**Eight-channel automatic solid phase extraction instrument**

**Who needs it**
- Water, food and teaching laboratories that order from our catalogue.
- They clean up samples by hand, one cartridge at a time, and the rate drifts. They want to set a rate and a time, and walk away.

**What it must do**
- Draw liquid through up to eight cartridges at once, at any set rate from 0.02 to 6 ml/min a channel.
- Keep every channel within 10% of the set rate.
- Run unattended for up to 90 minutes.
- Afterwards push eluent through cartridges in a separate rack, against up to 1 bar.
- Let the user renew worn liquid-path parts one channel at a time, without tools.

**What it must fit**
- Cartridges with male Luer tips (ISO 80369-7) and flanges up to 25 mm across, side by side.
- Outlets with male Luer tips, above collection tubes 16 mm across and 110 mm tall that stand on the bench.
- Mains of 220 V, 50 Hz, at most 150 W, through an IEC 60320 C14 inlet.

**Limits**
- At most 360 mm wide, 350 mm deep and 270 mm high, without cartridges and mains lead.
- At most 14 kg, so that one person can move it.

**Use and surroundings**
- Methanol, acetonitrile and water, in the liquid path and as splashes.
- A hand pushes a cartridge home with up to 50 N.
- A leak of 250 ml inside must not reach mains parts.

**Making it**
- 200 a year.
- We build laboratory instruments from sheet metal and machined parts.
- No hard tool for a piece made fewer than 1,000 times a year.
- One fitter builds each instrument at a bench, without alignment gear.

---

**1. Meter the liquid after the cartridge**

At 6 ml/min for 90 minutes, each channel passes 540 ml. A vacuum manifold handles that, but the packing then sets the rate. Syringes meter well, but a 50 ml syringe needs 11 strokes, and valves on eight channels. A peristaltic pump runs without end, and only its tube touches liquid. I put it downstream, so the sample meets the packing before it meets the tube.

**2. One rotor for eight tubes**

Eight small pumps mean eight motors and eight rates to match. One rotor gives all channels the same speed.

- The tube is 1.1 mm bore and 3 mm outside, on a centre-line radius of 18.3 mm. It sweeps 0.95 mm² × 115 mm = 0.109 ml a turn. Ten pinches of an estimated 3.9 mm take away 0.037 ml, which leaves 0.072 ml.
- 6 ml/min then needs 83 rpm, and 0.02 ml/min needs 0.28 rpm.
- Ten 8 mm rollers sit on a 14 mm radius, 8.65 mm apart. Eleven would be 7.9 mm apart and collide.
- The track spans 100° and the rollers stand 36° apart, so at least two always shut each tube. Six rollers would at times leave one.

**3. A sprung track**

The tube shuts at a gap of about 1.6 mm. A fixed track would have to hold that through a moulded arch, its hook and its latch. Instead, each channel has a pivoted acetal shoe with a coil spring at its nose.

- The spring gives 2.27 N/mm × 7 mm = 15.9 N. The lever of 54.6/27.6 makes that 31 N on the tube.
- One millimetre of creep or play at the nose costs 14%.
- An M3 screw sets 25 to 39 N, once for each kind of tube. A ledge stops the shoe before it reaches a roller.

**4. Rotor and bearings**

At the hardest setting the tubes press on the rotor with 8 × 39 = 312 N, or 156 N on each 608 bearing. The stainless rollers run in 683 ball bearings. Plain 3 mm trunnions with friction of 0.2 would add 0.2 × 248 N × 1.5 mm × 4.5 turns = 0.33 N m at the normal setting. Two keyed discs carry the rollers, and their bearing seats are cut from the keyway so that both discs agree.

**5. Direct stepper drive**

- The tubes need an estimated 0.45 N m, or about 0.57 N m at the hardest setting. A NEMA 23 stepper gives 1.2 N m running, so no reducer is needed.
- The speed range is 300 to 1. A geared DC motor would need an encoder to hold the slow end.
- Head, coupling housing and motor make a line 232 mm long, which fits across the case. A motor behind the pump would need a belt through the wet wall.
- One through bore in the housing centres both the end plate's pilot and the motor's, so the fitter aligns nothing.

**6. Tubes that come out in the hand**

Each tube lies in its own acetal cassette, 9.6 mm wide at 10 mm pitch. The cassette hooks on a rear rod and snaps under a front bar. Bar and catch are undercut by 12° and overlap by 1.8 mm, so the load draws the latch shut. Half open, the cassette unhooks and leaves through the front with its lines on. The alternative, one cover over all eight tubes, would disturb seven good channels to renew one.

**7. A wet bay and a dry bay**

- A welded, sealed steel partition runs from wall to wall and up to the hood. Mains, supply and driver stand behind it, with the supply 9 mm above the floor.
- The pump stands on a bridge, so one tray can lie under every port and union. It holds about 0.29 l to the brim.
- Floor slots drain what misses the tray. The tray covers most of the middle four, so the outer two do the work.
- Each bay has its own vents.

**8. Case, deck and ports**

At 200 a year the case is folded 1.5 mm steel on a 3 mm base. The deck is 10 mm polypropylene with turned polypropylene ports at 28 mm pitch, each on an EPDM O-ring. A hexagon nut would need a spanner, so a knurled one, 18 mm across, holds each port. By hand, 0.3 N m presses with about 0.3/(0.25 × 0.008 m) = 150 N, and the O-ring needs an estimated 60 N. Under 50 N, taken as a beam across 280 mm, the deck sinks about 1.5 mm.

**9. Outlets and front panel**

A polypropylene shelf holds eight snap-in couplings, their tips 129 mm above the bench. It rides on the stainless front panel, which hangs on two pins while its four thumb screws are out. Each outlet line has at least 324 mm inside the case. At most 290 mm is needed with the panel laid aside and a cassette open.

**10. Controls and wiring**

- The sloping hood carries six keys, two lamps and four digits, which show times up to 99 min 59 s. Acetonitrile would attack the acrylic lens and the polycarbonate lamps, so the PET overlay runs on, clear, over both. The lamps end 0.5 mm beneath it.
- Mains passes a fused C14 inlet and a double-pole rocker to a 24 V, 6.5 A supply. The rocker is unlit and of polyamide, since acetonitrile could crack one of polycarbonate and bare live parts. Driver and board take about 3.1 A × 24 V = 74 W.
- Earth runs from a stud in the base to the supply, the rear cover and the partition.
- The motor lead crosses the partition in a grommet set above the motor's outlet, so no drip runs along it into the dry bay.

**Bought parts**

Motor, driver, supply, coupling, bearings, tubes, lines, unions, outlet couplings, inlet, rocker, display, key switches, lamps, connectors, O-rings, feet, grommet, cable ties and fasteners.

**Making**

- Case, hood, base, partition, bridge and guard: laser and brake. Case parts are powder-coated; bridge and guard are zinc-plated.
- Front panel and latch bar: laser-cut stainless. The bar's catch edge is then milled.
- End plates and motor housing: milled aluminium, anodised.
- Shaft, discs, rollers, rods, ports, thumb screws and spring caps: turned. Bearing fits on shaft and rollers are ground.
- Cassettes and shoes: injection moulded, since 1,600 of each a year justify a tool.
- Deck: routed. Outlet shelf: cut flat and bent hot. Tray: vacuum formed over a plug. Shoe springs: coiled wire. Overlay film: printed on its back. Overlay, lens and foam seals: laser-cut. Control board: etched and soldered.

**Assembly**

1. Build the rotor and close the end plates round it with the rods and the latch bar.
2. Screw the head to its bridge. Add coupling, housing, motor and guard.
3. Weld partition and hood into the shell, seal and coat. Fit board, driver and deck.
4. Fit the pump to the base, hook in the cassettes and push on the inlet lines.
5. Lower the case and screw it from below. Push the inlet lines onto the ports through the front.
6. Fit the supply, inlet and rocker, then wire the dry bay through the open rear.
7. Slide in the tray, connect the outlet lines and hang the panel.
8. Close the rear, test earth and insulation, and weigh each channel's delivery.

**Check against the brief**

- Eight cartridges, 25 mm flanges: met, 3 mm between flanges.
- 0.02 to 6 ml/min: to be tested. The estimated pinch length gives 7.2 ml/min at 100 rpm.
- Within 10%: to be tested by weighing. One speed serves all eight channels, so a tube whose bore is 5% off delivers about 10% off. That uses up the limit, so the tubes must come with a closer bore, which is still to be agreed with their maker.
- 90 minutes: met by the timer, 99 min 59 s. How hot motor, driver and supply get in that time isn't shown and has to be worked out.
- 1 bar at the outlets: to be tested.
- Renewal without tools: met for pump tubes, lines and ports. Whether finger-tight is enough for the ports' O-rings has to be tested. Changing to another kind of tube needs a hexagon key for the spring.
- Luer and C14 interfaces: met as drawn, with 6% cones, 4.3 mm at the ports' mouths and 4 mm at the outlet tips, and a bought C14 inlet.
- Collection tubes 16 mm across and 110 mm tall: met, 26.5 mm pitch and 129 mm free.
- 220 V, 150 W: met, about 74 W drawn from the supply. Even at 80% efficiency that is 74/0.8 = 93 W from the mains.
- Size: met at 326 × 312 × 238 mm over rocker, shelf and screw heads, against 360 × 350 × 270 mm.
- Mass: met, 12 kg of the 14 kg allowed.
- Solvents: met for splashes on display, lamps and rocker, where they reach only PET and polyamide. The rest is to be tested. The life of the elastomer pump tubes is the open question there. Leaked solvent also gives flammable vapour: what the vents carry off, and the motor's surface temperature, must be settled before release.
- 50 N on a port: met. Across a port hole the deck sees 50 × 280/4/(137 × 10²/6) = 1.5 MPa, and polypropylene yields at about 30 MPa.
- 250 ml leak: tray volume met, seals to be tested with water. Drips that run off the bridge's ends miss the tray and leave by the floor.
- 200 a year, tooling and one fitter: met. Only the cassette and shoe have hard tools.

**Weak spots**

- Flow pulses. At 0.02 ml/min each passing roller takes back about 3.7 µl, some 11 seconds of flow. So 10% can hold only as a mean over several rollers, and the laboratories must be asked if that will do.
- No sensor notices a blocked cartridge. Its channel can fail while the user is away, so a pressure sensor for each channel has to be added.
- No switch stops the rotor when the panel is off, so the user must switch off first. I can't leave this either: a sealed magnetic switch at the panel must cut the driver's 24 V through a relay in the dry bay. I still have to work out its place, since the steel front round the panel draws the magnet's field aside, and a relay that bears the driver's inrush current.

Until that switch is in, safe access to the rotor is missed. The model that follows doesn't have it, and it must be in before release.

design.py (build123d, millimetres) builds the pieces and their assembly, and ends with product, the parts list, where each made piece names the folder of its shop programs. Its other words: bodies: what moves as one, the first standing still; joins: how the copies of a body hold; joints: a tree, each at 0 in the pose drawn; after: joints that move first; holds_by: the pair that keeps a setting, or hand, or load; stops: copies that meet at the end of a range; followers: pushed along until they touch; springs: their two ends; cables: drawn only; order: each copy with the way it comes from, and how far; show: about six seconds of the product at work; comes_out: pulls right out; slings: cloth or cord fast to two bodies; in_place: wound, tied or threaded where it sits; limbs: a latch, tab or flap that bends as part of its piece; carries: the load of its use; yearly: how many are made in a year; spec: the ratings, loads, sizes and flows of such a product; turn: leaves its place by turning; drives: what moves each axis; tools: tool points with their payload. Part 1 of 3:

FILE: design.py
"""Eight-channel solid phase extraction instrument: a stepper turns one peristaltic rotor under eight cassettes."""
from math import asin, cos, degrees, radians, sin, tan

from build123d import *


# Case
WIDTH, DEPTH, HEIGHT = 320, 275, 228
FRONT_HEIGHT = 180
SHEET, BEND_R = 1.5, 2
CORNER = SHEET + BEND_R
FLANGE, FLANGE_HOLE, MITRE_GAP = 20, 12, 0.5  # inward flanges
FOOT_D, FOOT_H, FOOT_INSET = 20, 7, 36
BASE_T, BASE_INSET, BASE_LIP = 3, 4, 27
DECK_DEPTH, DECK_T, DECK_EDGE, DECK_GAP = 145, 10, 1.5, 0.2
SLOPE = 19
HOOD_LIP = 22
MID = WIDTH / 2
FLOOR = FOOT_H + BASE_T
SEAT = FLOOR + FRONT_HEIGHT
DECK_TOP = SEAT + DECK_T
TOP = FLOOR + HEIGHT
RIDGE = DECK_DEPTH + (TOP - DECK_TOP) / tan(radians(SLOPE))
REAR = DEPTH - SHEET
RELIEF_DEPTH = CORNER + 1
CLEAR = {3: 3.4, 4: 4.5, 5: 5.5}
CLINCH_HOLE, CLINCH_BITE = {3: 4.2, 4: 5.4, 5: 6.4}, 0.15  # the nut's serrated ring bites into the sheet
CASE_SCREWS = [(x, y) for x in (FLANGE_HOLE, WIDTH - FLANGE_HOLE) for y in (60, 255)] + [(MID, FLANGE_HOLE)]
DECK_SCREWS = [(x, y) for x in (FLANGE_HOLE, WIDTH - FLANGE_HOLE) for y in (30, 125)]
INSERT_D, INSERT_L, INSERT_HOLE, ACCESS_HOLE = 5, 6, 7.5, 8.6
FEET = [(x, y) for x in (FOOT_INSET, WIDTH - FOOT_INSET) for y in (FOOT_INSET, DEPTH - FOOT_INSET)]
COVER_XS, COVER_ZS = (40, MID, WIDTH - 40), (FOOT_H + 17, TOP - 13)
COVER_GAP, COVER_MARGIN = 0.3, 4
VENT_L, VENT_W, VENT_PITCH, VENT_COUNT, VENT_ZS = 40, 4, 12, 16, (FLOOR + 55, FLOOR + 175)
STUD_D, STUD_L, BASE_STUD, PARTITION_STUD, COVER_STUD = 4, 16, (70, 222), (18, FLOOR + 80), (50, FLOOR + 90)  # earth studs, masked from the paint
DRAIN_Y, DRAIN_PITCH, DRAIN_COUNT = 156, 46, 6  # slots along the partition let out what misses the tray
BAY_VENT_Y, BAY_VENT_COUNT, BAY_VENT_ZS = 80, 8, (FLOOR + 45, FLOOR + 135)  # in the right wall: the wet bay's own air, in below and out above
SEAL_T, SEAL_H, SEAL_GAP, REBATE_H = 2, 6, 1.4, 7  # closed-cell foam between deck and hood, squeezed 30%

# Front
PANEL_W, PANEL_H, PANEL_T, PANEL_Z = 282, 170, 3, FLOOR + 90
OPENING_W, OPENING_LOW, OPENING_HIGH, EAR_W, EAR_ZS = 264, FLOOR + 9, SEAT - 9, 23, (FLOOR + 30, FLOOR + 158)
NOTCH_X, NOTCH_Z, NOTCH_H = 16, FLOOR + 153, 14
THUMB_XS, THUMB_HIGH, THUMB_LOW = (MID - 116, MID + 116), FLOOR + 168, FLOOR + 20
THUMB_UPPER, THUMB_LOWER = (11, 12, 4, 8), (8, 12, 4, 8)  # head across, head long, thread, shank long
PANEL_PINS, PANEL_PIN_HOLE = [(MID + side * 128, THUMB_HIGH) for side in (-1, 1)], 6  # the panel hangs on them while its screws are out
SHELF_W, SHELF_REACH, SHELF_DROP, SHELF_T, SHELF_Z = 232, 31, 20, 3, FLOOR + 131
SHELF_SCREWS = [(MID + x, SHELF_Z - 14) for x in (-106, 0, 106)]
CHANNELS = 8
LOOP_PITCH, LOOP_Y, LOOP_Z, LOOP_RISE, LOOP_HOLE = 26.5, -30, FLOOR + 151, 22, 5
SLOT_D, SLOT_THROAT, FINGER_W, FINGER_L, FINGER_SLIT = 4.2, 3.2, 3.7, 12, 1.2  # a coupling goes in and comes out with about 10 N
LOOP_XS = [MID + (i - (CHANNELS - 1) / 2) * LOOP_PITCH for i in range(CHANNELS)]

# Ports
PORT_PITCH, PORT_Y = 28, DECK_DEPTH / 2
PORT_D, PORT_RIM, PORT_CONE, PORT_NECK, PORT_H = 16, 3, 10, 7, 18
PORT_THREAD, PORT_SHANK, PORT_PLAIN, PORT_HOLE, PORT_NUT_D, PORT_NUT_H = 8, 21, 9, 8.2, 18, 8
RING_CORD, RING_SEAT_D, RING_SEAT_DEPTH = 1.5, 11.8, 1.15  # O-ring 8 x 1.5 under each port, squeezed 23%
LUER_D, LUER_L, LUER_TAPER = 4.3, 7.5, 0.06  # female Luer, ISO 80369-7
PORT_BORE, PORT_BORE_END, BARB_BORE = 3, 3 - PORT_SHANK, 1
BARB_L, BARB_TIP, BARB_RIDGE, BARB_NECK, BARB_CONE = 7, 2, 2.5, 2.2, 3
PORT_XS = [MID + (i - (CHANNELS - 1) / 2) * PORT_PITCH for i in range(CHANNELS)]

# Control panel: x across the case, s up the slope
OVERLAY_W, OVERLAY_H, OVERLAY_T, OVERLAY_AT = 140, 70, 0.2, (227, 58)
WINDOW, WINDOW_AT, LENS_RIM, LENS_PLAY = (49, 18), (192.5, 70), 2.5, 0.3
LAMPS, LAMP_CLEARANCE, LAMP_DROP = [(227, 62), (227, 80)], 4, 0.5  # the lamps end below the overlay, which covers them
KEYS, KEY_HOLE = [(OVERLAY_AT[0] + (i - 2.5) * 20, 40) for i in range(6)], 16  # the film over each hole takes up 0.3 of error without working its 2.6 N key
BOARD_W, BOARD_H, BOARD_T, BOARD_HOLE, STANDOFF_L = 140, 70, 1.6, 3.2, 10
STANDOFFS = [(OVERLAY_AT[0] + x, OVERLAY_AT[1] + s) for x in (-64, 64) for s in (-29, 29)] + [(OVERLAY_AT[0], OVERLAY_AT[1] - 29)]
POWER_SOCKET, SIGNAL_SOCKET = (279, 82), (287, 60)  # under the board

# Mains side
MAINS_Z = FLOOR + 38
ROCKER_Y, ROCKER_CUT, ROCKER_PIVOT, ROCKER_THROW = 182, (22, 28), 2, 16
INLET_Y, INLET_CUT = 241, (31, 27)  # IEC 60320 C14
ROCKER_TABS = [(5.5, 3), (-5.5, 3), (5.5, -8), (-5.5, -8)]  # live in, neutral in, live out, neutral out
INLET_TABS = [(6, 9), (-6, 9), (-6, -8)]  # live, neutral, earth
TAB_ROOT, TAB_L, RECEPTACLE_L = 20, 9, 18
GRIP = 0.06  # by which plugs and receptacles are tight
PARTITION_Y, PARTITION_FOOT = 160, 18
PARTITION_SCREWS = [(x, PARTITION_Y + 11) for x in (40, MID, WIDTH - 40)]
SUPPLY, SUPPLY_AT, SUPPLY_HOLES = (159, 97, 30), (115, 168), [(x, y) for x in (24, 135) for y in (18, 79)]
SUPPLY_FEET = [(SUPPLY_AT[0] + x, SUPPLY_AT[1] + y) for x, y in SUPPLY_HOLES]
SPACER_D, SPACER_BORE, SPACER_L = 5.4, 3.2, 12  # they hold the supply clear of the floor
SUPPLY_Z = FOOT_H + SPACER_L
SUPPLY_TERMINALS = [12 + 9.5 * i for i in range(7)]  # L, N, earth, 0 V, 0 V, 24 V, 24 V
DRIVER, DRIVER_AT, DRIVER_HOLES = (75, 118, 34), (68, FLOOR + 116), 112  # clear of the board's and the supply's screws
DRIVER_PLUG_Z, LINK_REACH, LINK_ASIDE = 20, 6, 3
GROMMET_X, GROMMET_Z, GROMMET_HOLE = 274, FLOOR + 90, 10  # above the motor's outlet, so that no drip runs along the lead
TIE_H, TIE_BORE, TIE_X, WALL_TIE, MAINS_TIE_AT, FAN_OUT_X = 22, 6.5, 200, (230, FLOOR + 120), (64, MAINS_Z - 2), 150

# Pump head: u runs to the rear and v upward from the rotor's axis
PUMP_X, PUMP_Y, PUMP_Z = 116, 80, FLOOR + 66
CASSETTE_PITCH = 10
BAY = CHANNELS * CASSETTE_PITCH + 0.4
ROLLERS, ROLLER_R, ROLLER_D, ROLLER_L = 10, 14, 8, 80
MINI_BORE, MINI_D, MINI_W, MINI_RING_D, MINI_SEAT, MINI_RELIEF = 3, 7, 3, 4.3, 7.01, 5.5  # 683, one at each end of a roller, sliding in H7 seats
MINI_AT, MINI_FLOAT, COLLAR_D, TRUNNION_D = ROLLER_L / 2 + 0.5, 0.1, 4, MINI_BORE + 0.004  # the trunnions are ground to k5
MINI_DEPTH = MINI_AT + MINI_W + MINI_FLOAT - BAY / 2
DISC_D, DISC_T, DISC_BORE, HUB_D, HUB_L = 38, 6.5, 8.5, 12.4, 1
BEARING_BORE, BEARING_D, BEARING_W, INNER_RING_D, BEARING_SEAT = 8, 22, 7, 12.5, 22.01  # 608, sliding in H7 seats
SHAFT_D, SHAFT_TAIL, SHAFT_NOSE = 12, 58, 69
DISC_SEAT_D, JOURNAL_D, STUB_D = DISC_BORE - 0.015, BEARING_BORE + 0.005, BEARING_BORE - 0.02  # ground: sliding, k5; turned: sliding
FLAT_L, FLAT_DEPTH = 10, 0.5
KEY_W, KEY_L, KEY_SINK, KEYWAY_TO = 2, 6, 1.2, 5.2  # DIN 6885
CLIP_GROOVE, CLIP_T, CLIP_PLAY = 6, 0.7, 0.05  # DIN 6799
LEAD_IN, BORE_CHAMFER, SEAT_CHAMFER = 0.4, 0.5, 0.3
BEARING_AT = BAY / 2 + DISC_T + HUB_L
CLIP_AT = BEARING_AT + BEARING_W
KEY_AT = BAY / 2 + KEY_L / 2 + 0.5
PLATE_T, PLATE_FOOT, RECESS_D, RECESS_DEPTH, SHOULDER_D = 16, 35, 39, 7.2, 18
END_FLOAT = 0.15  # at each bearing, so that the plates close on the rods
SEAT_DEPTH = CLIP_AT - BAY / 2 + END_FLOAT
PLATE_SCREW_US, PLATE_TAP, BAR_TAP = (-14, 33), 10, 8
ROD_D, SPIGOT_D, SPIGOT_L, ROD_SEAT_D, ROD_SEAT_DEPTH, ROD_TAP = 8, 5.96, 3.5, 6, 4, 10  # the rods' shoulders set the plates apart
HOOK, ROD_SPACING, OPEN = (38.4, -16), 15, 35
BAR_T, BAR_H, BAR_U, BAR_V, BAR_SCREW_V = 3, 14, -28.8, -19, -16.5
UNDERCUT = 12  # of the bar's lower edge and of the catches: the load draws each latch shut
HEAD_L = BAY + 2 * PLATE_T
PLATE_OUTLINE = [(BAR_U, -PLATE_FOOT, 1), (57, -PLATE_FOOT, 3), (57, -8, 3), (29, 29, 3), (BAR_U, 29, 3)]

# Cassette
TUBE_D, TUBE_BORE, GAP = 3, 1.1, 1.8  # this bore carries 0.07 ml a turn; the sprung shoe follows the tube down to a gap of about 1.6, where it is shut
CASSETTE_W, WALL, DRAFT = 9.6, 2.4, 0.5
LEG_U, SHOULDER_V, CROWN_U = 32, 22, 19
HOOK_BORE, HOOK_BACK, BEAK_L, JAW_L, GUSSET_V = 8.2, 9, 17, 3, 10
TILT_OUT, UNHOOK, LIFT_OFF, WAY_OUT = 15, 7, 43, 135  # half open, a cassette leaves its rod, passes between rotor and ports, and comes out of the front opening with its lines on
LATCH_ROOT, LATCH_T, LATCH_CATCH, LATCH_RAMP, LATCH_PLAY, LATCH_SLIT = -1, 2, 2, 4.5, 0.15, 2.2
LATCH_TAB, LATCH_LIP, OVERTRAVEL = 12, 7, 0.6
GUIDE_V, GUIDE_LEAD, GUIDE_TIP, GUIDE_PLAY = -29, 5, 3, 0.1  # the web's finger, which leads the cassette home behind the bar
NUT_AF, NUT_H, NUT_FLOOR = 5.6, 4.2, 1.2
TRACK_R, TRACK_ANGLE, TRACK_LEAD = ROLLER_R + ROLLER_D / 2 + GAP, 50, 3
WEB_R, WEB_US = 18.6, (-23.5, 25.5)
SHOE_PLAY, SHOE_W, SHOE_TOP, SHOE_RIDGE = 0.2, 6.8, 32.5, (-12, 6)
PIVOT, PIVOT_D, PIVOT_RIDGES, EYE_D, EYE_BORE, EYE_L = (27.6, 8.3), 3, 3.15, 7, 3.4, 5.2
SOCKET_D, SOCKET_LIP = 7.2, 20  # the shoe's eye bears up into this socket; the pin only keeps it in
LEDGE_V, LEDGE_T, FOLLOW = 6.9, 2, 2.2  # the shoe's nose can follow the tube down so far, 1 at the track, and lands before it touches a roller
# The spring presses the nose with 16 N at 2.3 N/mm, and so the track with 31 N; 1 mm of play, creep or tube set at the nose costs 14%.
SPRING_U, SPRING_V, SPRING_D, SPRING_WIRE, SPRING_L, SPRING_FREE, SPRING_COILS = -27, LEDGE_V + FOLLOW + WALL, 6.4, 0.8, 14, 21, 9
CUP_W, CUP_LIP, CUP_DEPTH = 6.8, 1.2, 2
CAP_T, CAP_STEM_D, CAP_STEM_L, CAP_BORE, CAP_DEPTH = 1.5, 4.6, 8, 3.1, 3
ADJUSTER_L, ADJUSTER_PITCH, EASE = 14, 0.5, 1.5  # the screw sets the spring once, for the kind of tube: 25 to 39 N at the track
CAP_V = SPRING_V + SPRING_L
ROOF_V = CAP_V + CAP_T + EASE
CROWN_V = ROOF_V + NUT_FLOOR + NUT_H + WALL
ADJUSTER_V = CAP_V + CAP_T - CAP_DEPTH + ADJUSTER_L
TUBE_PLANE, TUBE_SLOT, TUBE_BEND, TUBE_STRAIGHT, TUBE_END = 6.1, 2.8, 12, 6, 45
STOP_D, STOP_L, UNION_FLANGE = 6, 3.5, 1.5
LINE_D, LINE_BORE, LINE_BEND, LINE_RISE_Y, LINE_FRONT_Y, LINE_HIGH = 3.2, 1.6, 12, 147, 14, SEAT - 31
BIGHT_YS, BIGHT_ZS = (50, 132), (PUMP_Z + 49, PUMP_Z + 74)  # the outlet lines' slack lies over the cassettes
TUBE_R = TRACK_R - TUBE_D / 2
TUBE_V = (TUBE_R + TUBE_BEND) * cos(radians(TRACK_ANGLE)) - TUBE_STRAIGHT * sin(radians(TRACK_ANGLE)) - TUBE_BEND
STOP_ANGLE = radians(OPEN) - asin((HOOK_BORE - ROD_D) / 2 / ROD_SPACING)
RODS = [HOOK, (HOOK[0] + ROD_SPACING * cos(STOP_ANGLE), HOOK[1] - ROD_SPACING * sin(STOP_ANGLE))]
CASSETTE_XS = [PUMP_X + (i - (CHANNELS - 1) / 2) * CASSETTE_PITCH - CASSETTE_W / 2 for i in range(CHANNELS)]

# Drive and its bracket
HOUSING_W, HOUSING_L, HOUSING_BORE, PILOT_D, PILOT_L = 60, 44, 38.1, 38.05, 2  # one bore centres it on the end plate, and the motor in it
MOTOR_SIZE, MOTOR_L, MOTOR_FLANGE, MOTOR_SHAFT_L, MOTOR_HOLES, MOTOR_HOLE_D = 57, 76, 5, 21, 47.14, 5  # NEMA 23
HOUSING_X, HOUSING_TOP = PUMP_X + HEAD_L / 2, HOUSING_W - MOTOR_SIZE / 2
MOTOR_X = HOUSING_X + HOUSING_L
MOTOR_SCREWS = [(a * MOTOR_HOLES / 2, b * MOTOR_HOLES / 2) for a in (-1, 1) for b in (-1, 1)]
COUPLING_D, COUPLING_HUB, KEYHOLE_D = 25, 10, 6
COUPLING_X = PUMP_X + SHAFT_NOSE - COUPLING_HUB
SET_SCREW_XS = [COUPLING_X + k * COUPLING_HUB for k in (0.5, 2.5)]
BRACKET_T, BRACKET_XS, BRACKET_YS, BRACKET_FOOT = 3, (MID - 114, MID + 114), (PUMP_Y - 32, PUMP_Y + 42), 22
BRACKET_TOP = PUMP_Z - PLATE_FOOT
BRACKET_SCREWS = [(x, y) for x in (BRACKET_XS[0] - 14.5, BRACKET_XS[1] + 14.5) for y in (BRACKET_YS[0] + 12, BRACKET_YS[1] - 12)]
DRIP_SLOT, DRIP_PITCH = (60, 5), 20
PLATE_SCREWS = [(PUMP_X + side * (BAY + PLATE_T) / 2, PUMP_Y + u) for side in (-1, 1) for u in PLATE_SCREW_US]
GUARD_XS, GUARD_W, GUARD_SKIRT, GUARD_TAP = (HOUSING_X + 1, MOTOR_X + MOTOR_L + 6), 76, 20, 8
GUARD_TOP = PUMP_Z + HOUSING_TOP + SHEET
GUARD_SCREWS = [(HOUSING_X + 12, PUMP_Y - 14), (MOTOR_X - 12, PUMP_Y + 14)]
TRAY_W, TRAY_L, TRAY_H, TRAY_T, TRAY_R, TRAY_DRAFT = 214, 141, 12, 1.7, 10, 10  # under every port and union, between the shell's flange and the partition
TRAY_Y = PARTITION_Y - 0.5 - TRAY_L / 2

# Outer faces of the folded sheets, as (y, z)
HOOD_PATH = [(DECK_DEPTH, DECK_TOP - HOOD_LIP), (DECK_DEPTH, DECK_TOP), (RIDGE, TOP), (REAR, TOP), (REAR, TOP - HOOD_LIP)]
SHELF_PATH = [(-PANEL_T - SHELF_REACH, SHELF_Z), (-PANEL_T, SHELF_Z), (-PANEL_T, SHELF_Z - SHELF_DROP)]
PARTITION_TOP = DECK_TOP + (PARTITION_Y - DECK_DEPTH) * tan(radians(SLOPE)) - SHEET / cos(radians(SLOPE))
PARTITION_PATH = [(PARTITION_Y + PARTITION_FOOT, FLOOR + SHEET), (PARTITION_Y, FLOOR + SHEET), (PARTITION_Y, PARTITION_TOP)]
BASE_PATH = [(REAR, FOOT_H + BASE_LIP), (REAR, FOOT_H), (BASE_INSET, FOOT_H)]
BASE_LIP_INSET, BASE_END = FLANGE + 2, REAR - 2 * BASE_T - 1.5
PARTITION_STEP = FLOOR + SHEET + CORNER + 1

SLOPE_PLANE = Plane((0, DECK_DEPTH, DECK_TOP), x_dir=(1, 0, 0), z_dir=(0, -sin(radians(SLOPE)), cos(radians(SLOPE))))
UP, DOWN, LEFT, RIGHT, FRONT, BACK = (0, 0, 1), (0, 0, -1), (-1, 0, 0), (1, 0, 0), (0, -1, 0), (0, 1, 0)
ON_BASE = (Align.CENTER, Align.CENTER, Align.MIN)
HANGING = (Align.CENTER, Align.CENTER, Align.MAX)


def rounded(corners):
    """A face through corners (x, y) or (x, y, radius)."""
    with BuildSketch() as face:
        Polygon(*[c[:2] for c in corners], align=None)
        for x, y, r in (c for c in corners if len(c) == 3 and c[2]):
            fillet(face.vertices().sort_by_distance((x, y, 0))[0], r)
    return face.sketch


def folded(path, thickness, radius):
    """The section of a sheet that is folded along path; the metal lies on the path's right."""
    points = [Vector(*p) for p in path]
    ways = [(b - a).normalized() for a, b in zip(points, points[1:])]
    near, far = [], []
    for point, a, b in zip(points, ways[:1] + ways, ways + ways[-1:]):
        turn = a.cross(b).Z
        across = point + Vector(a.Y + b.Y, -a.X - b.X) * (thickness / (1 + a.dot(b)))
        radii = (0, 0) if abs(turn) < 1e-9 else (radius, radius + thickness) if turn > 0 else (radius + thickness, radius)
        near.append((point.X, point.Y, radii[0]))
        far.append((across.X, across.Y, radii[1]))
    return rounded(near + far[::-1])


def turned(profile):
    """A solid of revolution about Z through (diameter, z)."""
    with BuildPart() as part:
        with BuildSketch(Plane.XZ):
            Polygon(*[(d / 2, z) for d, z in profile], align=None)
        revolve(axis=Axis.Z)
    return part.part


def drill(plane, places, diameter, depth):
    """Flat-bottomed holes into the piece being built, against the plane's normal."""
    with BuildSketch(plane) as holes:
        with Locations(*places):
            Circle(diameter / 2)
    extrude(holes.sketch, amount=-depth, mode=Mode.SUBTRACT)


def at(point, z=UP, x=None):
    """A place whose own Z points along z."""
    return Plane(point, x_dir=x or (BACK if z[0] else RIGHT), z_dir=z).location


def on_slope(x, s, rise=0, flip=False):
    return SLOPE_PLANE.location * Location((x, s, rise), (180 * flip, 0, 0))


def on_pump(x, u=0, v=0, z=RIGHT):
    return at((x, PUMP_Y + u, PUMP_Z + v), z)


def on_adjuster(x, v, z=UP):
    """A place on the line of spring and adjuster, in the cassette whose back is at x."""
    return on_pump(x + TUBE_PLANE, SPRING_U, v, z)


def polar(radius, angle):
    """(u, v) at an angle from the top, toward the rear."""
    return Vector(radius * sin(radians(angle)), radius * cos(radians(angle)))


# ---------------------------------------------------------------- case

def case_flange(length, square_end=False):
    """An inward flange along X under a wall whose outer face is Y = 0; it is mitred where it meets the next."""
    start = CORNER + MITRE_GAP
    end = [(length, 0), (length, FLANGE)] if square_end else [(length - start, 0), (length - start, CORNER), (length - FLANGE - MITRE_GAP, FLANGE)]
    with BuildPart() as flange:
        with BuildSketch(Plane.YZ):
            add(folded([(FLANGE, 0), (0, 0), (0, 2 * CORNER)], SHEET, BEND_R))
        extrude(amount=length)
        with BuildSketch():
            Polygon((start, 0), *end, (FLANGE + MITRE_GAP, FLANGE), (start, CORNER), align=None)
        extrude(amount=2 * CORNER, mode=Mode.INTERSECT)
    return flange.part


def side_skyline():
    """The upper edge of a side wall, from the rear to the relief behind its top flange."""
    return [(DEPTH, TOP, CORNER), (RIDGE, TOP, CORNER), (DECK_DEPTH, DECK_TOP, CORNER), (DECK_DEPTH, SEAT - RELIEF_DEPTH), (DECK_DEPTH - SHEET, SEAT - RELIEF_DEPTH)]


def front_opening():
    """The service opening, with ears for the panel's nuts and a notch to lift the panel by."""
    def side(way):
        edge, ear = (MID + way * (OPENING_W / 2 - inset) for inset in (0, EAR_W))
        return [(ear, OPENING_LOW, 3), (ear, EAR_ZS[0], 3), (edge, EAR_ZS[0], 3), (edge, EAR_ZS[1], 3), (ear, EAR_ZS[1], 3), (ear, OPENING_HIGH, 3)]

    left, low, high = MID - OPENING_W / 2, NOTCH_Z - NOTCH_H / 2, NOTCH_Z + NOTCH_H / 2
    notch = [(left, low, 3), (NOTCH_X, low, 1), (NOTCH_X, high, 1), (left + EAR_W, high, 3)]
    return rounded(side(1) + (side(-1)[:3] + notch + side(-1)[5:])[::-1])


def bay_vents():
    """As (y, z)."""
    with BuildSketch() as slots:
        with Locations(*[(BAY_VENT_Y, z) for z in BAY_VENT_ZS]):
            with GridLocations(VENT_PITCH, 0, BAY_VENT_COUNT, 1):
                SlotOverall(VENT_L, VENT_W, rotation=90)
    return slots.sketch


def make_case_shell():
    with BuildPart() as shell:
        with BuildSketch(Plane.XY.offset(FLOOR + CORNER)):
            add(folded([(WIDTH, DEPTH), (WIDTH, 0), (0, 0), (0, DEPTH)], SHEET, BEND_R))
        extrude(amount=HEIGHT)
        with BuildSketch(Plane.YZ):
            add(rounded([(0, FLOOR), (DEPTH, FLOOR), *side_skyline(), (DECK_DEPTH - SHEET, SEAT - CORNER), (0, SEAT - CORNER)]))
        extrude(amount=WIDTH, mode=Mode.INTERSECT)
        halfway, centre = Plane.XY.offset((FLOOR + SEAT) / 2), Plane.YZ.offset(MID)
        front = case_flange(WIDTH).moved(Location((0, 0, FLOOR)))
        lower, upper = (case_flange(length, True).moved(Location((WIDTH, 0, FLOOR), (0, 0, 90))) for length in (DEPTH, DECK_DEPTH - SHEET))
        add([front, front.mirror(halfway), lower, lower.mirror(centre), upper.mirror(halfway), upper.mirror(halfway).mirror(centre)])
        with BuildSketch(Plane.XZ):
            add(front_opening())
            with Locations(*[(x, z) for x in THUMB_XS for z in (THUMB_HIGH, THUMB_LOW)]):
                Circle(CLINCH_HOLE[4] / 2)
            with Locations(*PANEL_PINS):
                Circle(PANEL_PIN_HOLE / 2)
        extrude(amount=-SHEET, mode=Mode.SUBTRACT)
        with BuildSketch(Plane.YZ.offset(WIDTH)):
            add(bay_vents())
        extrude(amount=-SHEET, mode=Mode.SUBTRACT)
        with BuildSketch(Plane.YZ):
            for y, cut in ((ROCKER_Y, ROCKER_CUT), (INLET_Y, INLET_CUT)):
                with Locations((y, MAINS_Z)):
                    Rectangle(*cut)
        extrude(amount=SHEET, mode=Mode.SUBTRACT)
        drill(Plane.XY.offset(FLOOR + SHEET), CASE_SCREWS, CLINCH_HOLE[4], SHEET)
        drill(Plane.XY.offset(SEAT), DECK_SCREWS, CLEAR[4], SHEET)
        drill(Plane.XY.offset(FLOOR + SHEET), DECK_SCREWS, ACCESS_HOLE, SHEET)
    return shell.part


def make_hood():
    with BuildPart() as hood:
        with BuildSketch(Plane.YZ.offset(SHEET)):
            add(folded(HOOD_PATH, SHEET, BEND_R))
        extrude(amount=WIDTH - 2 * SHEET)
        with BuildSketch(SLOPE_PLANE):
            with Locations(WINDOW_AT):
                RectangleRounded(WINDOW[0] + 2 * LENS_RIM, WINDOW[1] + 2 * LENS_RIM, 1)
        extrude(amount=-SHEET, mode=Mode.SUBTRACT)
        drill(SLOPE_PLANE, KEYS, KEY_HOLE, SHEET)
        drill(SLOPE_PLANE, LAMPS, LAMP_CLEARANCE, SHEET)
        drill(SLOPE_PLANE, STANDOFFS, CLINCH_HOLE[3], SHEET)
        drill(Plane.XZ.offset(SHEET - REAR), [(x, COVER_ZS[1]) for x in COVER_XS], CLINCH_HOLE[4], SHEET)
    return hood.part


def base_holes():
    """(places, diameter) of the holes in the base's floor."""
    return [(CASE_SCREWS + PARTITION_SCREWS, CLEAR[4]), (FEET, CLINCH_HOLE[4]), (BRACKET_SCREWS, CLEAR[5]), ([BASE_STUD], STUD_D), (SUPPLY_FEET, SPACER_D)]


def drains():
    with BuildSketch() as slots:
        with Locations((MID, DRAIN_Y)):
            with GridLocations(DRAIN_PITCH, 0, DRAIN_COUNT, 1):
                SlotOverall(VENT_L, VENT_W)
    return slots.sketch


def make_base():
    with BuildPart() as base:
        with BuildSketch(Plane.YZ.offset(BASE_LIP_INSET)):
            add(folded(BASE_PATH, BASE_T, BASE_T))
        extrude(amount=WIDTH - 2 * BASE_LIP_INSET)
        with BuildSketch(Plane.XY.offset(FOOT_H)):
            with Locations((MID, (BASE_INSET + BASE_END) / 2)):
                RectangleRounded(WIDTH - 2 * BASE_INSET, BASE_END - BASE_INSET, 3)
        extrude(amount=BASE_T)
        with BuildSketch(Plane.XY.offset(FOOT_H)):
            add(drains())
        extrude(amount=BASE_T, mode=Mode.SUBTRACT)
        for places, diameter in base_holes():
            drill(Plane.XY.offset(FLOOR), places, diameter, BASE_T)
        drill(Plane.XZ.offset(BASE_T - REAR), [(x, COVER_ZS[0]) for x in COVER_XS], CLINCH_HOLE[4], BASE_T)
    return base.part


def make_rear_cover():
    with BuildPart() as cover:
        with BuildSketch():
            with Locations((MID, (FLOOR + TOP) / 2)):
                RectangleRounded(WIDTH - 2 * (SHEET + COVER_GAP), HEIGHT - 2 * COVER_MARGIN, 2)
            with Locations(*[(MID, z) for z in VENT_ZS]):
                with GridLocations(VENT_PITCH, 0, VENT_COUNT, 1):
                    SlotOverall(VENT_L, VENT_W, rotation=90, mode=Mode.SUBTRACT)
        extrude(amount=SHEET)
        drill(Plane.XY.offset(SHEET), [(x, z) for x in COVER_XS for z in COVER_ZS], CLEAR[4], SHEET)
        drill(Plane.XY.offset(SHEET), [COVER_STUD], STUD_D, SHEET)
    return cover.part


DRIVER_SCREWS = [(DRIVER_AT[0], DRIVER_AT[1] + side * DRIVER_HOLES / 2) for side in (-1, 1)]


def partition_holes():
    """(places as (x, z), diameter) of the holes in the partition's wall."""
    return [(DRIVER_SCREWS, CLINCH_HOLE[4]), ([(GROMMET_X, GROMMET_Z)], GROMMET_HOLE), ([PARTITION_STUD], STUD_D)]


def make_partition():  # a bulkhead from wall to wall and up to the hood, which keeps liquid and vapour from the mains side
    with BuildPart() as wall:
        with BuildSketch(Plane.YZ.offset(CORNER)):
            add(folded(PARTITION_PATH, SHEET, BEND_R))
        extrude(amount=WIDTH - 2 * CORNER)
        face = Plane.XZ.offset(-PARTITION_Y)
        with BuildSketch(face):
            with Locations((MID, (PARTITION_STEP + PARTITION_TOP) / 2)):
                Rectangle(WIDTH - 2 * SHEET, PARTITION_TOP - PARTITION_STEP)
        extrude(amount=-SHEET)
        for places, diameter in partition_holes():
            drill(face, places, diameter, SHEET)
        drill(Plane.XY.offset(FLOOR + 2 * SHEET), PARTITION_SCREWS, CLINCH_HOLE[4], SHEET)
    return wall.part


def make_partition_gasket():  # fills the room under the partition's foot, from flange to flange
    with BuildPart() as gasket:
        with BuildSketch():
            with Locations((MID, PARTITION_Y + (CORNER + PARTITION_FOOT) / 2)):
                RectangleRounded(WIDTH - 2 * FLANGE, PARTITION_FOOT - CORNER, 0.5)
        extrude(amount=SEAL_T)
        drill(Plane.XY.offset(SEAL_T), PARTITION_SCREWS, CLEAR[4], SEAL_T)
    return gasket.part


def make_deck_seal():
    with BuildPart() as seal:
        with BuildSketch():
            RectangleRounded(WIDTH, SEAL_H, 0.5)
        extrude(amount=SEAL_T)
    return seal.part


DECK_OUTLINE = [(0, 0, CORNER), (WIDTH, 0, CORNER), (WIDTH, DECK_DEPTH - DECK_GAP, 2), (0, DECK_DEPTH - DECK_GAP, 2)]


def make_deck():
    with BuildPart() as deck:
        with BuildSketch():
            add(rounded(DECK_OUTLINE))
        extrude(amount=DECK_T)
        fillet(deck.edges().group_by(Axis.Z)[-1], DECK_EDGE)
        drill(Plane.XY.offset(DECK_T), [(x, PORT_Y) for x in PORT_XS], PORT_HOLE, DECK_T)
        drill(Plane.XY.offset(DECK_T), [(x, PORT_Y) for x in PORT_XS], RING_SEAT_D, RING_SEAT_DEPTH)
        drill(Plane.XY.offset(INSERT_HOLE), DECK_SCREWS, INSERT_D, INSERT_HOLE)
        with Locations((0, DECK_DEPTH - SEAL_GAP, 0)):  # the rebate for the seal
            Box(WIDTH, SEAL_GAP, REBATE_H, align=Align.MIN, mode=Mode.SUBTRACT)
    return deck.part


PORT_TIP = -PORT_SHANK - BARB_L
PORT_LOWER = [(BARB_TIP, PORT_TIP), (BARB_RIDGE, PORT_TIP + BARB_CONE), (BARB_NECK, PORT_TIP + BARB_CONE + 0.6), (BARB_NECK, -PORT_SHANK),
              (PORT_THREAD - 2, -PORT_SHANK), (PORT_THREAD, 1 - PORT_SHANK), (PORT_THREAD, 0), (PORT_D, 0)]
PORT_UPPER = [(PORT_NECK - 0.6, PORT_H), (PORT_NECK, PORT_H - 0.3), (PORT_NECK, PORT_CONE), (PORT_D, PORT_RIM)]
LUER = [(LUER_D, PORT_H), (LUER_D - LUER_TAPER * LUER_L, PORT_H - LUER_L), (PORT_BORE, PORT_H - LUER_L - 0.2)]


def make_port():
    point = (PORT_BORE - BARB_BORE) / 2 / tan(radians(59))
    with BuildPart() as port:
        add(turned([(BARB_BORE, PORT_TIP), *PORT_LOWER, *PORT_UPPER[::-1], *LUER, (PORT_BORE, PORT_BORE_END), (BARB_BORE, PORT_BORE_END - point)]))
    return port.part


def make_front_panel():
    with BuildPart() as panel:
        with BuildSketch():
            with Locations((MID, PANEL_Z)):
                RectangleRounded(PANEL_W, PANEL_H, 3)
        extrude(amount=PANEL_T)
        face = Plane.XY.offset(PANEL_T)
        drill(face, [(x, z) for x in THUMB_XS for z in (THUMB_HIGH, THUMB_LOW)], CLEAR[4], PANEL_T)
        drill(face, [(x, LOOP_Z) for x in LOOP_XS], LOOP_HOLE, PANEL_T)
        drill(face, SHELF_SCREWS, CLINCH_HOLE[3], PANEL_T)
    return panel.part


def coupling_slots():
    """Keyholes that the couplings snap into from the front, each past a sprung finger."""
    edge, r = -PANEL_T - SHELF_REACH - LOOP_Y, SLOT_D / 2
    with BuildSketch() as slots:
        with Locations(*[(x, LOOP_Y) for x in LOOP_XS]):
            Circle(r)
            Polygon((-r, 0), (-r, edge / 2), (-r - 0.6, edge), (r + 0.3, edge), (SLOT_THROAT - r, edge * 0.55), (SLOT_THROAT - r, 0), align=None)
            for left, start in ((r - FINGER_SLIT, 0), (r + FINGER_W, edge)):
                add(rounded([(left, start), (left + FINGER_SLIT, start), (left + FINGER_SLIT, FINGER_L, 0.4), (left, FINGER_L, 0.4)]))
    return slots.sketch


def make_outlet_bracket():
    with BuildPart() as bracket:
        with BuildSketch(Plane.YZ.offset(MID - SHELF_W / 2)):
            add(folded(SHELF_PATH, SHELF_T, SHELF_T))
        extrude(amount=SHELF_W)
        with BuildSketch(Plane.XY.offset(SHELF_Z)):
            add(coupling_slots())
        extrude(amount=-SHELF_T, mode=Mode.SUBTRACT)
        drill(Plane.XZ.offset(PANEL_T + SHELF_T), SHELF_SCREWS, CLEAR[3], SHELF_T)
    return bracket.part


HEAD_CHAMFER = 0.6


def knurled_screw(head_d, head_l, thread, length):
    with BuildPart() as screw:
        Cylinder(head_d / 2, head_l, align=ON_BASE)
        chamfer(screw.edges().group_by(Axis.Z)[-1], HEAD_CHAMFER)
        Cylinder(thread / 2, length, align=HANGING)
        chamfer(screw.edges().group_by(Axis.Z)[0], thread / 8)
    return screw.part


def make_upper_thumb_screw():
    return knurled_screw(*THUMB_UPPER)


def make_lower_thumb_screw():
    return knurled_screw(*THUMB_LOWER)


def make_overlay():
    with BuildPart() as overlay:
        with BuildSketch():
            with Locations(OVERLAY_AT):
                RectangleRounded(OVERLAY_W, OVERLAY_H, 2)
        extrude(amount=OVERLAY_T)
    return overlay.part


def make_display_lens():
    with BuildPart() as lens:
        with BuildSketch():
            RectangleRounded(*(size + 2 * (LENS_RIM - LENS_PLAY) for size in WINDOW), 1)
        extrude(amount=SHEET)
    return lens.part


def make_control_board():
    with BuildPart() as board:
        with BuildSketch():
            Rectangle(BOARD_W, BOARD_H)
        extrude(amount=BOARD_T)
        drill(Plane.XY.offset(BOARD_T), [(x - OVERLAY_AT[0], s - OVERLAY_AT[1]) for x, s in STANDOFFS], BOARD_HOLE, BOARD_T)
    return board.part


# ---------------------------------------------------------------- pump

def hat(front, rear, foot, low, high):
    return [(front - foot, low), (front, low), (front, high), (rear, high), (rear, low), (rear + foot, low)]


BRACKET_PATH = hat(*BRACKET_XS, BRACKET_FOOT, FLOOR + BRACKET_T, BRACKET_TOP)
GUARD_PATH = hat(PUMP_Y - GUARD_W / 2, PUMP_Y + GUARD_W / 2, 0, GUARD_TOP - GUARD_SKIRT, GUARD_TOP)[1:5]


def drip_slots():
    with BuildSketch() as slots:
        with Locations((PUMP_X, sum(BRACKET_YS) / 2)):
            with GridLocations(0, DRIP_PITCH, 1, 3):
                SlotOverall(*DRIP_SLOT)
    return slots.sketch


def make_pump_bracket():
    """A bridge over the drip tray."""
    with BuildPart() as bracket:
        with BuildSketch(Plane.XZ.offset(-BRACKET_YS[1])):
            add(folded(BRACKET_PATH, BRACKET_T, BRACKET_T))
        extrude(amount=BRACKET_YS[1] - BRACKET_YS[0])
        with BuildSketch(Plane.XY.offset(BRACKET_TOP)):
            add(drip_slots())
        extrude(amount=-BRACKET_T, mode=Mode.SUBTRACT)
        drill(Plane.XY.offset(BRACKET_TOP), PLATE_SCREWS, CLEAR[4], BRACKET_T)
        drill(Plane.XY.offset(FLOOR + BRACKET_T), BRACKET_SCREWS, CLINCH_HOLE[5], BRACKET_T)
    return bracket.part


def make_coupling_guard():
    """It shuts the holes over the coupling's set screws, and roofs the motor against drips from the ports."""
    with BuildPart() as guard:
        with BuildSketch(Plane.YZ.offset(GUARD_XS[0])):
            add(folded(GUARD_PATH, SHEET, BEND_R))
        extrude(amount=GUARD_XS[1] - GUARD_XS[0])
        drill(Plane.XY.offset(GUARD_TOP), GUARD_SCREWS, CLEAR[4], SHEET)
    return guard.part


def blind_tap(thread, core, depth):
    """A tapped hole down from z = 0, drilled four pitches deeper."""
    floor = depth + 4 * (thread - core)
    return turned([(0, 0), (thread, 0), (thread, -depth), (core, -depth), (core, -floor), (0, -floor - core / 2 / tan(radians(59)))])


def end_plate():
    """What both plates share. Z = 0 is the face toward the cassettes."""
    c = LEAD_IN
    with BuildPart() as plate:
        with BuildSketch():
            add(rounded(PLATE_OUTLINE))
        extrude(amount=PLATE_T)
        add(turned([(0, 0), (RECESS_D, 0), (RECESS_D, RECESS_DEPTH), (BEARING_SEAT + 2 * c, RECESS_DEPTH), (BEARING_SEAT, RECESS_DEPTH + c),
                    (BEARING_SEAT, SEAT_DEPTH), (SHOULDER_D, SEAT_DEPTH), (SHOULDER_D, PLATE_T), (0, PLATE_T)]), mode=Mode.SUBTRACT)
        with Locations(*RODS):
            add(turned([(0, 0), (ROD_SEAT_D + 2 * SEAT_CHAMFER, 0), (ROD_SEAT_D, SEAT_CHAMFER), (ROD_SEAT_D, ROD_SEAT_DEPTH), (CLEAR[4], ROD_SEAT_DEPTH), (CLEAR[4], PLATE_T), (0, PLATE_T)]), mode=Mode.SUBTRACT)
        with Locations(*[at((u, -PLATE_FOOT, PLATE_T / 2), FRONT) for u in PLATE_SCREW_US]):
            add(blind_tap(4, 3.3, PLATE_TAP), mode=Mode.SUBTRACT)
        with Locations(at((BAR_U, BAR_SCREW_V, PLATE_T / 2), LEFT)):
            add(blind_tap(3, 2.5, BAR_TAP), mode=Mode.SUBTRACT)
    return plate.part


def make_left_end_plate():
    with BuildPart() as plate:
        add(end_plate())
        mirror(about=Plane.XY, mode=Mode.REPLACE)
    return plate.part


def make_right_end_plate():
    """It has a pilot for the motor's housing, and the tapped holes for the motor's screws."""
    with BuildPart() as plate:
        add(end_plate())
        with BuildSketch(Plane.XY.offset(PLATE_T)):
            Circle(PILOT_D / 2)
            Circle(SHOULDER_D / 2, mode=Mode.SUBTRACT)
        extrude(amount=PILOT_L)
        chamfer(plate.edges().group_by(Axis.Z)[-1].sort_by(SortBy.RADIUS)[-1], LEAD_IN)
        drill(Plane.XY.offset(PLATE_T), MOTOR_SCREWS, 4, PLATE_T)
    return plate.part


KEYHOLES = [(0, x - HOUSING_X) for x in SET_SCREW_XS]
GUARD_TAPS = [(y - PUMP_Y, x - HOUSING_X) for x, y in GUARD_SCREWS]


def make_motor_housing():
    """Z = 0 lies on the right end plate."""
    with BuildPart() as housing:
        with Locations((0, HOUSING_TOP, 0)):
            Box(HOUSING_W, HOUSING_W, HOUSING_L, align=(Align.CENTER, Align.MAX, Align.MIN))
        Cylinder(HOUSING_BORE / 2, HOUSING_L, align=ON_BASE, mode=Mode.SUBTRACT)
        chamfer(housing.edges().filter_by(GeomType.CIRCLE), BORE_CHAMFER)
        drill(Plane.XY.offset(HOUSING_L), MOTOR_SCREWS, CLEAR[4], HOUSING_L)
        drill(Plane.XZ, KEYHOLES, KEYHOLE_D, HOUSING_TOP)
        with Locations(*[at((u, HOUSING_TOP, z), BACK) for u, z in GUARD_TAPS]):
            add(blind_tap(4, 3.3, GUARD_TAP), mode=Mode.SUBTRACT)
    return housing.part


ROD_END = BAY / 2 + SPIGOT_L
ROD_HALF = [(SPIGOT_D - 0.6, ROD_END), (SPIGOT_D, ROD_END - 0.3), (SPIGOT_D, BAY / 2), (ROD_D, BAY / 2)]


def make_tie_rod():
    with BuildPart() as rod:
        add(turned([(0, ROD_END), *ROD_HALF, *[(d, -z) for d, z in ROD_HALF[::-1]], (0, -ROD_END)]))
        with Locations(at((0, 0, ROD_END)), at((0, 0, -ROD_END), DOWN)):
            add(blind_tap(4, 3.3, ROD_TAP), mode=Mode.SUBTRACT)
    return rod.part


BAR_SCREWS = [(side * (BAY + PLATE_T) / 2, BAR_SCREW_V - BAR_V) for side in (-1, 1)]


def latch_bar_blank():
    with BuildSketch() as blank:
        RectangleRounded(HEAD_L - 2, BAR_H, 2)
        with Locations(*BAR_SCREWS):
            Circle(CLEAR[3] / 2, mode=Mode.SUBTRACT)
    return blank.sketch


def make_latch_bar():
    """Z = 0 lies on the end plates."""
    with BuildPart() as bar:
        extrude(latch_bar_blank(), amount=BAR_T)
        with BuildSketch(Plane.YZ):
            Polygon((-BAR_H / 2, 0), (BAR_T * tan(radians(UNDERCUT)) - BAR_H / 2, 0), (-BAR_H / 2, BAR_T), align=None)
        extrude(amount=HEAD_L / 2, both=True, mode=Mode.SUBTRACT)
    return bar.part


def shaft_half(end):
    """(diameter, distance from the middle), from one end of the shaft inward."""
    return [(STUB_D - 2 * LEAD_IN, end), (STUB_D, end - LEAD_IN), (STUB_D, CLIP_AT + CLIP_T / 2), (JOURNAL_D, CLIP_AT), (JOURNAL_D, BEARING_AT),
            (DISC_SEAT_D, BEARING_AT - 0.6), (DISC_SEAT_D, BAY / 2), (SHAFT_D, BAY / 2)]


def make_rotor_shaft():
    with BuildPart() as shaft:
        add(turned([(0, SHAFT_NOSE), *shaft_half(SHAFT_NOSE), *[(d, -z) for d, z in shaft_half(SHAFT_TAIL)[::-1]], (0, -SHAFT_TAIL)]))
        for side in (-1, 1):
            with BuildSketch(Plane.XY.offset(side * CLIP_AT)):
                Circle(SHAFT_D / 2)
                Circle(CLIP_GROOVE / 2, mode=Mode.SUBTRACT)
            extrude(amount=side * (CLIP_T + CLIP_PLAY), mode=Mode.SUBTRACT)
        with BuildSketch(Plane.XZ.offset(KEY_SINK - DISC_BORE / 2)):
            with Locations((0, KEY_AT), (0, -KEY_AT)):
                SlotOverall(KEY_L, KEY_W, rotation=90)
        extrude(amount=-KEY_W, mode=Mode.SUBTRACT)
        with Locations((0, BEARING_BORE / 2 - FLAT_DEPTH, SHAFT_NOSE)):
            Box(SHAFT_D, 1, FLAT_L, align=(Align.CENTER, Align.MIN, Align.MAX), mode=Mode.SUBTRACT)
    return shaft.part


ROLLER_AXES = [polar(ROLLER_R, 360 / ROLLERS * (i + 0.5)) for i in range(ROLLERS)]
MINI_SEATS = [(p.Y, p.X) for p in ROLLER_AXES]


def make_rotor_disc():
    """It slides onto shaft, key and roller bearings; the seats are cut from the keyway, and lie mirrored about it."""
    with BuildPart() as disc:
        Cylinder(DISC_D / 2, DISC_T, align=ON_BASE)
        chamfer(disc.edges().filter_by(GeomType.CIRCLE), LEAD_IN)
        Cylinder(HUB_D / 2, DISC_T + HUB_L, align=ON_BASE)
        drill(Plane.XY.offset(DISC_T + HUB_L), [(0, 0)], DISC_BORE, DISC_T + HUB_L)
        for diameter, depth in ((MINI_SEAT, MINI_DEPTH), (MINI_RELIEF, DISC_T)):
            drill(Plane.XY.offset(depth), MINI_SEATS, diameter, depth)
        for diameter, size in ((DISC_BORE, BORE_CHAMFER), (MINI_SEAT, SEAT_CHAMFER)):
            chamfer([e for e in disc.edges().group_by(Axis.Z)[0] if abs(2 * e.radius - diameter) < 0.01], size)
        Box(KEYWAY_TO, KEY_W, DISC_T + HUB_L, align=(Align.MIN, Align.CENTER, Align.MIN), mode=Mode.SUBTRACT)
    return disc.part


ROLLER_END = MINI_AT + MINI_W + SEAT_CHAMFER
ROLLER_HALF = [(TRUNNION_D - 2 * SEAT_CHAMFER, ROLLER_END), (TRUNNION_D, ROLLER_END - SEAT_CHAMFER), (TRUNNION_D, MINI_AT), (COLLAR_D, MINI_AT), (COLLAR_D, ROLLER_L / 2),
               (ROLLER_D - 2 * SEAT_CHAMFER, ROLLER_L / 2), (ROLLER_D, ROLLER_L / 2 - SEAT_CHAMFER)]


def make_roller():
    with BuildPart() as roller:
        add(turned([(0, ROLLER_END), *ROLLER_HALF, *[(d, -z) for d, z in ROLLER_HALF[::-1]], (0, -ROLLER_END)]))
    return roller.part


def drafted(outline, top):
    """Ribs that stand on a web, with the mould's draft."""
    web = Plane.XY.offset(WALL)
    with BuildPart() as ribs:
        with BuildSketch(web):
            add(outline)
        extrude(amount=top - WALL)
        draft(ribs.faces().filter_by(Axis.Z, reverse=True), web, DRAFT)
    return ribs.part


def hook_mouth():
    """The room for the tie rod, open to the rear."""
    with BuildSketch() as mouth:
        with Locations(HOOK):
            Circle(HOOK_BORE / 2)
            Rectangle(2 * BEAK_L, HOOK_BORE, align=(Align.MIN, Align.CENTER))
    return mouth.sketch


def latch_outline():
    """From the front leg's outer face down the arm, round the finger tab with its lip and the undercut catch, and up again."""
    arm, tip, bar_front = -LEG_U - LATCH_T, -LEG_U - LATCH_T - LATCH_TAB, BAR_U - BAR_T
    catch = lambda u: BAR_V - BAR_H / 2 - LATCH_PLAY + (u - bar_front) * tan(radians(UNDERCUT))
    toe, barb = catch(bar_front) - LATCH_RAMP, LATCH_CATCH - LEG_U
    return [(-LEG_U - WALL, LATCH_ROOT), (arm, LATCH_ROOT - 2), (arm, toe + WALL, 1), (tip + WALL, toe + WALL, 1), (tip + WALL, toe + LATCH_LIP, 1), (tip, toe + LATCH_LIP, 1),
            (tip, toe, WALL), (-LEG_U - 0.4, toe), (barb, catch(barb) - 0.8), (barb, catch(barb)), (-LEG_U, catch(-LEG_U))]


def cassette_ribs():
    """The arch with the latch, the shoe's ledge and the nut's pocket in front, and the shoe's socket and the hook behind."""
    outer, ring = LEG_U + WALL, HOOK_BORE / 2 + WALL
    inset, under = WALL * tan(radians(22.5)), CROWN_V - WALL
    front, rear = (SPRING_U + side * (NUT_AF / 2 + WALL) for side in (-1, 1))
    with BuildSketch() as ribs:
        add(rounded([(outer, HOOK[1]), (outer, SHOULDER_V, 2 * WALL), (CROWN_U, CROWN_V, 2 * WALL), (front, CROWN_V, WALL), (front, ROOF_V + inset + front + outer, 1),
                     (-outer, ROOF_V + inset, WALL), *latch_outline(),
                     (-LEG_U, LEDGE_V - LEDGE_T), (SPRING_U, LEDGE_V - LEDGE_T, 0.6), (SPRING_U, LEDGE_V, 0.6), (-LEG_U, LEDGE_V, 0.3),
                     (-LEG_U, ROOF_V, 0.8), (rear, ROOF_V, 0.8), (rear, under, 0.8), (CROWN_U - inset, under, WALL), (LEG_U, SHOULDER_V - inset, WALL), (LEG_U, HOOK[1])]))
        with Locations((SPRING_U, under)):
            Rectangle(NUT_AF, NUT_H, align=(Align.CENTER, Align.MAX), mode=Mode.SUBTRACT)
        lip, cheek = (Vector(*PIVOT) + polar(radius, -SOCKET_LIP) for radius in (SOCKET_D / 2 - 1, SOCKET_D / 2 + WALL))
        add(rounded([(lip.X, lip.Y), PIVOT, (outer, PIVOT[1]), (outer, PIVOT[1] + 2), (PIVOT[0] + WALL - 0.5, cheek.Y + 0.5, WALL), (cheek.X, cheek.Y + 0.5, 0.8)]))
        with Locations(PIVOT):
            Circle(SOCKET_D / 2, mode=Mode.SUBTRACT)
        with Locations(HOOK):
            Circle(ring)
            add(rounded([(0, 0), (BEAK_L, 0), (BEAK_L, ring, 1), (0, ring)]))
        add(hook_mouth(), mode=Mode.SUBTRACT)
        with Locations((HOOK[0] + JAW_L, HOOK[1])):
            Rectangle(BEAK_L, 2 * ring, align=(Align.MIN, Align.MAX), mode=Mode.SUBTRACT)
        fillet(ribs.vertices().sort_by_distance((LEG_U, cheek.Y - 1.5, 0))[0], WALL / 4)
    return ribs.sketch

def make_cassette():
    flank = polar(WEB_R, 55)
    front, rear = WEB_US
    knee = lambda u: (u, flank.Y - (abs(u) - flank.X) * tan(radians(55)))
    on_bar, slit, guide = BAR_V + BAR_H / 2 + OVERTRAVEL, LATCH_SLIT - LEG_U, BAR_U + GUIDE_PLAY
    jaw, beak = HOOK[0] + JAW_L, HOOK[0] + BEAK_L - 1
    with BuildPart() as cassette:
        with BuildSketch():  # the web: it backs the hook and its beak, and its finger stops on the latch bar and reaches behind it
            add(rounded([(LEG_U + 1, GUSSET_V), (LEG_U + 1, SHOULDER_V), (CROWN_U - 1, CROWN_V - 1), (SPRING_U - NUT_AF / 2 - 1, CROWN_V - 1), (SPRING_U - NUT_AF / 2 - 1, ROOF_V + 1),
                         (-LEG_U - 1, ROOF_V), (-LEG_U - 1, LATCH_ROOT), (slit, LATCH_ROOT, 0.8), (slit, on_bar), (guide, on_bar), (guide, HOOK[1] - 1),
                         (guide + GUIDE_LEAD, GUIDE_V, 1), (guide + GUIDE_LEAD + GUIDE_TIP, GUIDE_V, 1), (front, HOOK[1] - 2, 10), knee(front), (-flank.X, flank.Y), (flank.X, flank.Y), knee(rear),
                         (rear, HOOK[1], 10), (HOOK[0] - HOOK_BACK / 2, HOOK[1] - HOOK_BACK, 6), (jaw, HOOK[1] - HOOK_BACK, 2), (jaw, HOOK[1]), (beak, HOOK[1]), (beak, HOOK[1] + HOOK_BORE / 2 + WALL)]))
            Circle(WEB_R, mode=Mode.SUBTRACT)
            add(hook_mouth(), mode=Mode.SUBTRACT)
            add(cassette_ribs())
            with Locations(PIVOT):
                Circle(PIVOT_D / 2, mode=Mode.SUBTRACT)
        extrude(amount=WALL)
        add(drafted(cassette_ribs(), CASSETTE_W))
        with BuildSketch(Plane.YZ):  # tube slots, which grip the tube and widen at the mouth
            flare = TUBE_SLOT / 2 + 0.3
            add(rounded([(TUBE_V - flare, CASSETTE_W), (TUBE_V - TUBE_SLOT / 2 + 0.1, TUBE_PLANE - TUBE_D / 2, 1.2),
                         (TUBE_V + TUBE_SLOT / 2 - 0.1, TUBE_PLANE - TUBE_D / 2, 1.2), (TUBE_V + flare, CASSETTE_W)]))
        extrude(amount=LEG_U + WALL, both=True, mode=Mode.SUBTRACT)
        drill(Plane.XZ.offset(-ROOF_V), [(SPRING_U, TUBE_PLANE)], CLEAR[3], CROWN_V - ROOF_V)
    return cassette.part


def shoe_ribs():
    """The track with a lead-in at each end, and the nose with the spring's seat."""
    inner, outer, lead = polar(TRACK_R, TRACK_ANGLE), polar(TRACK_R + WALL, TRACK_ANGLE), polar(TRACK_LEAD, 90 + TRACK_ANGLE)
    sole, rim = SPRING_V - WALL, SPRING_V + CUP_DEPTH
    down_to = lambda start, v: (-start.X - (start.Y - v) / tan(radians(TRACK_ANGLE)), v)
    lips = [SPRING_U + side * (CUP_W / 2 + wide) for side in (-1, 1) for wide in (0, CUP_LIP)]
    with BuildSketch() as ribs:
        with BuildLine():
            for radius in (TRACK_R, TRACK_R + WALL):
                CenterArc((0, 0), radius, 90 - TRACK_ANGLE, 2 * TRACK_ANGLE)
            Line(inner, inner + lead)
            TangentArc(inner + lead, outer + lead, tangent=lead)
            Line(outer + lead, outer)
            Polyline((-outer.X, outer.Y), down_to(outer, SPRING_V), (lips[3], SPRING_V), (lips[3], rim), (lips[2], rim), (lips[2], SPRING_V),
                     (lips[0], SPRING_V), (lips[0], rim), (lips[1], rim), (lips[1], sole), down_to(inner, sole), (-inner.X, inner.Y))
        make_face()
        for corner, radius in ((down_to(inner, sole), 2 * WALL), (down_to(outer, SPRING_V), WALL), ((lips[3], SPRING_V), 0.6), ((lips[1], sole), 0.6)):
            fillet(ribs.vertices().sort_by_distance((*corner, 0))[0], radius)
    return ribs.sketch


def make_pressure_shoe():
    end, cup = polar(TRACK_R + WALL / 2, TRACK_ANGLE), SPRING_U + (CUP_W + CUP_LIP) / 2
    neck, heel = (Vector(*PIVOT) + polar(EYE_D / 2 - 0.2, angle) for angle in (-SOCKET_LIP - 20, 200))
    with BuildPart() as shoe:
        with BuildSketch():
            add(rounded([(-end.X, end.Y), (end.X, end.Y), (end.X + 2, end.Y - 3.5), (heel.X, heel.Y), (neck.X, neck.Y), (CROWN_U, SHOULDER_V, 10), (SHOE_RIDGE[1], SHOE_TOP, 6), (SHOE_RIDGE[0], SHOE_TOP, 3),
                         (cup + 2, SHOULDER_V + 2, 6), (cup, SPRING_V + CUP_DEPTH), (cup, SPRING_V - 1), (-end.X - 2, SPRING_V - 1)]))
            Circle(TRACK_R + 0.5, mode=Mode.SUBTRACT)
            add(shoe_ribs())
        extrude(amount=WALL)
        add(drafted(shoe_ribs(), SHOE_W))
        with Locations(PIVOT):
            Cylinder(EYE_D / 2, WALL, align=ON_BASE)
        with Locations((*PIVOT, WALL)):
            Cone(EYE_D / 2, EYE_D / 2 - 0.05, EYE_L - WALL, align=ON_BASE)
        drill(Plane.XY.offset(EYE_L), [PIVOT], EYE_BORE, EYE_L)
    return shoe.part


CAP_PROFILE = [(CAP_STEM_D - 2 * BORE_CHAMFER, -CAP_STEM_L), (CAP_STEM_D, BORE_CHAMFER - CAP_STEM_L), (CAP_STEM_D, 0), (SPRING_D, 0), (SPRING_D, CAP_T)]


def make_spring_cap():
    """Z = 0 lies on the spring; its stem guides the spring, and the adjuster's tip bears in its hole."""
    with BuildPart() as cap:
        add(turned([(0, -CAP_STEM_L), *CAP_PROFILE, (0, CAP_T)]))
        drill(Plane.XY.offset(CAP_T), [(0, 0)], CAP_BORE, CAP_DEPTH)
    return cap.part


def make_shoe_spring():
    return make_ring(SPRING_D - 2 * SPRING_WIRE, SPRING_D, 0, SPRING_L)


def tray_room(inset):
    """The tray as a solid, or the room that lies inset inside it."""
    shrink = TRAY_H * tan(radians(TRAY_DRAFT)) + inset * tan(radians(45 - TRAY_DRAFT / 2))
    with BuildPart() as room:
        with BuildSketch(Plane.XY.offset(inset)):
            RectangleRounded(TRAY_W - 2 * shrink, TRAY_L - 2 * shrink, TRAY_R - shrink)
        extrude(amount=2 * TRAY_H, taper=-TRAY_DRAFT)
        fillet(room.edges().group_by(Axis.Z)[0], 2 * TRAY_T + 0.5 - inset)
    return room.part


def make_drip_tray():
    with BuildPart() as tray:
        add(tray_room(0))
        add(tray_room(TRAY_T), mode=Mode.SUBTRACT)
        split(bisect_by=Plane.XY.offset(TRAY_H), keep=Keep.BOTTOM)
    return tray.part


# ---------------------------------------------------------------- bought: fasteners

def make_screw(thread, length, pan=False):
    head_d, head_h = ({3: (5.6, 2.4), 4: (8, 3.1)} if pan else {3: (5.5, 3), 4: (7, 4), 5: (8.5, 5)})[thread]
    with BuildPart() as screw:
        Cylinder(head_d / 2, head_h, align=ON_BASE)
        fillet(screw.edges().group_by(Axis.Z)[-1], head_h * (0.55 if pan else 0.1))
        Cylinder(thread / 2, length, align=HANGING)
        with BuildSketch(Plane.XY.offset(head_h)):
            if pan:
                Rectangle(thread, thread / 5)
                Rectangle(thread / 5, thread)
            else:
                RegularPolygon(0.4 * thread, 6, major_radius=False)
        extrude(amount=-head_h / 2, mode=Mode.SUBTRACT)
    return screw.part
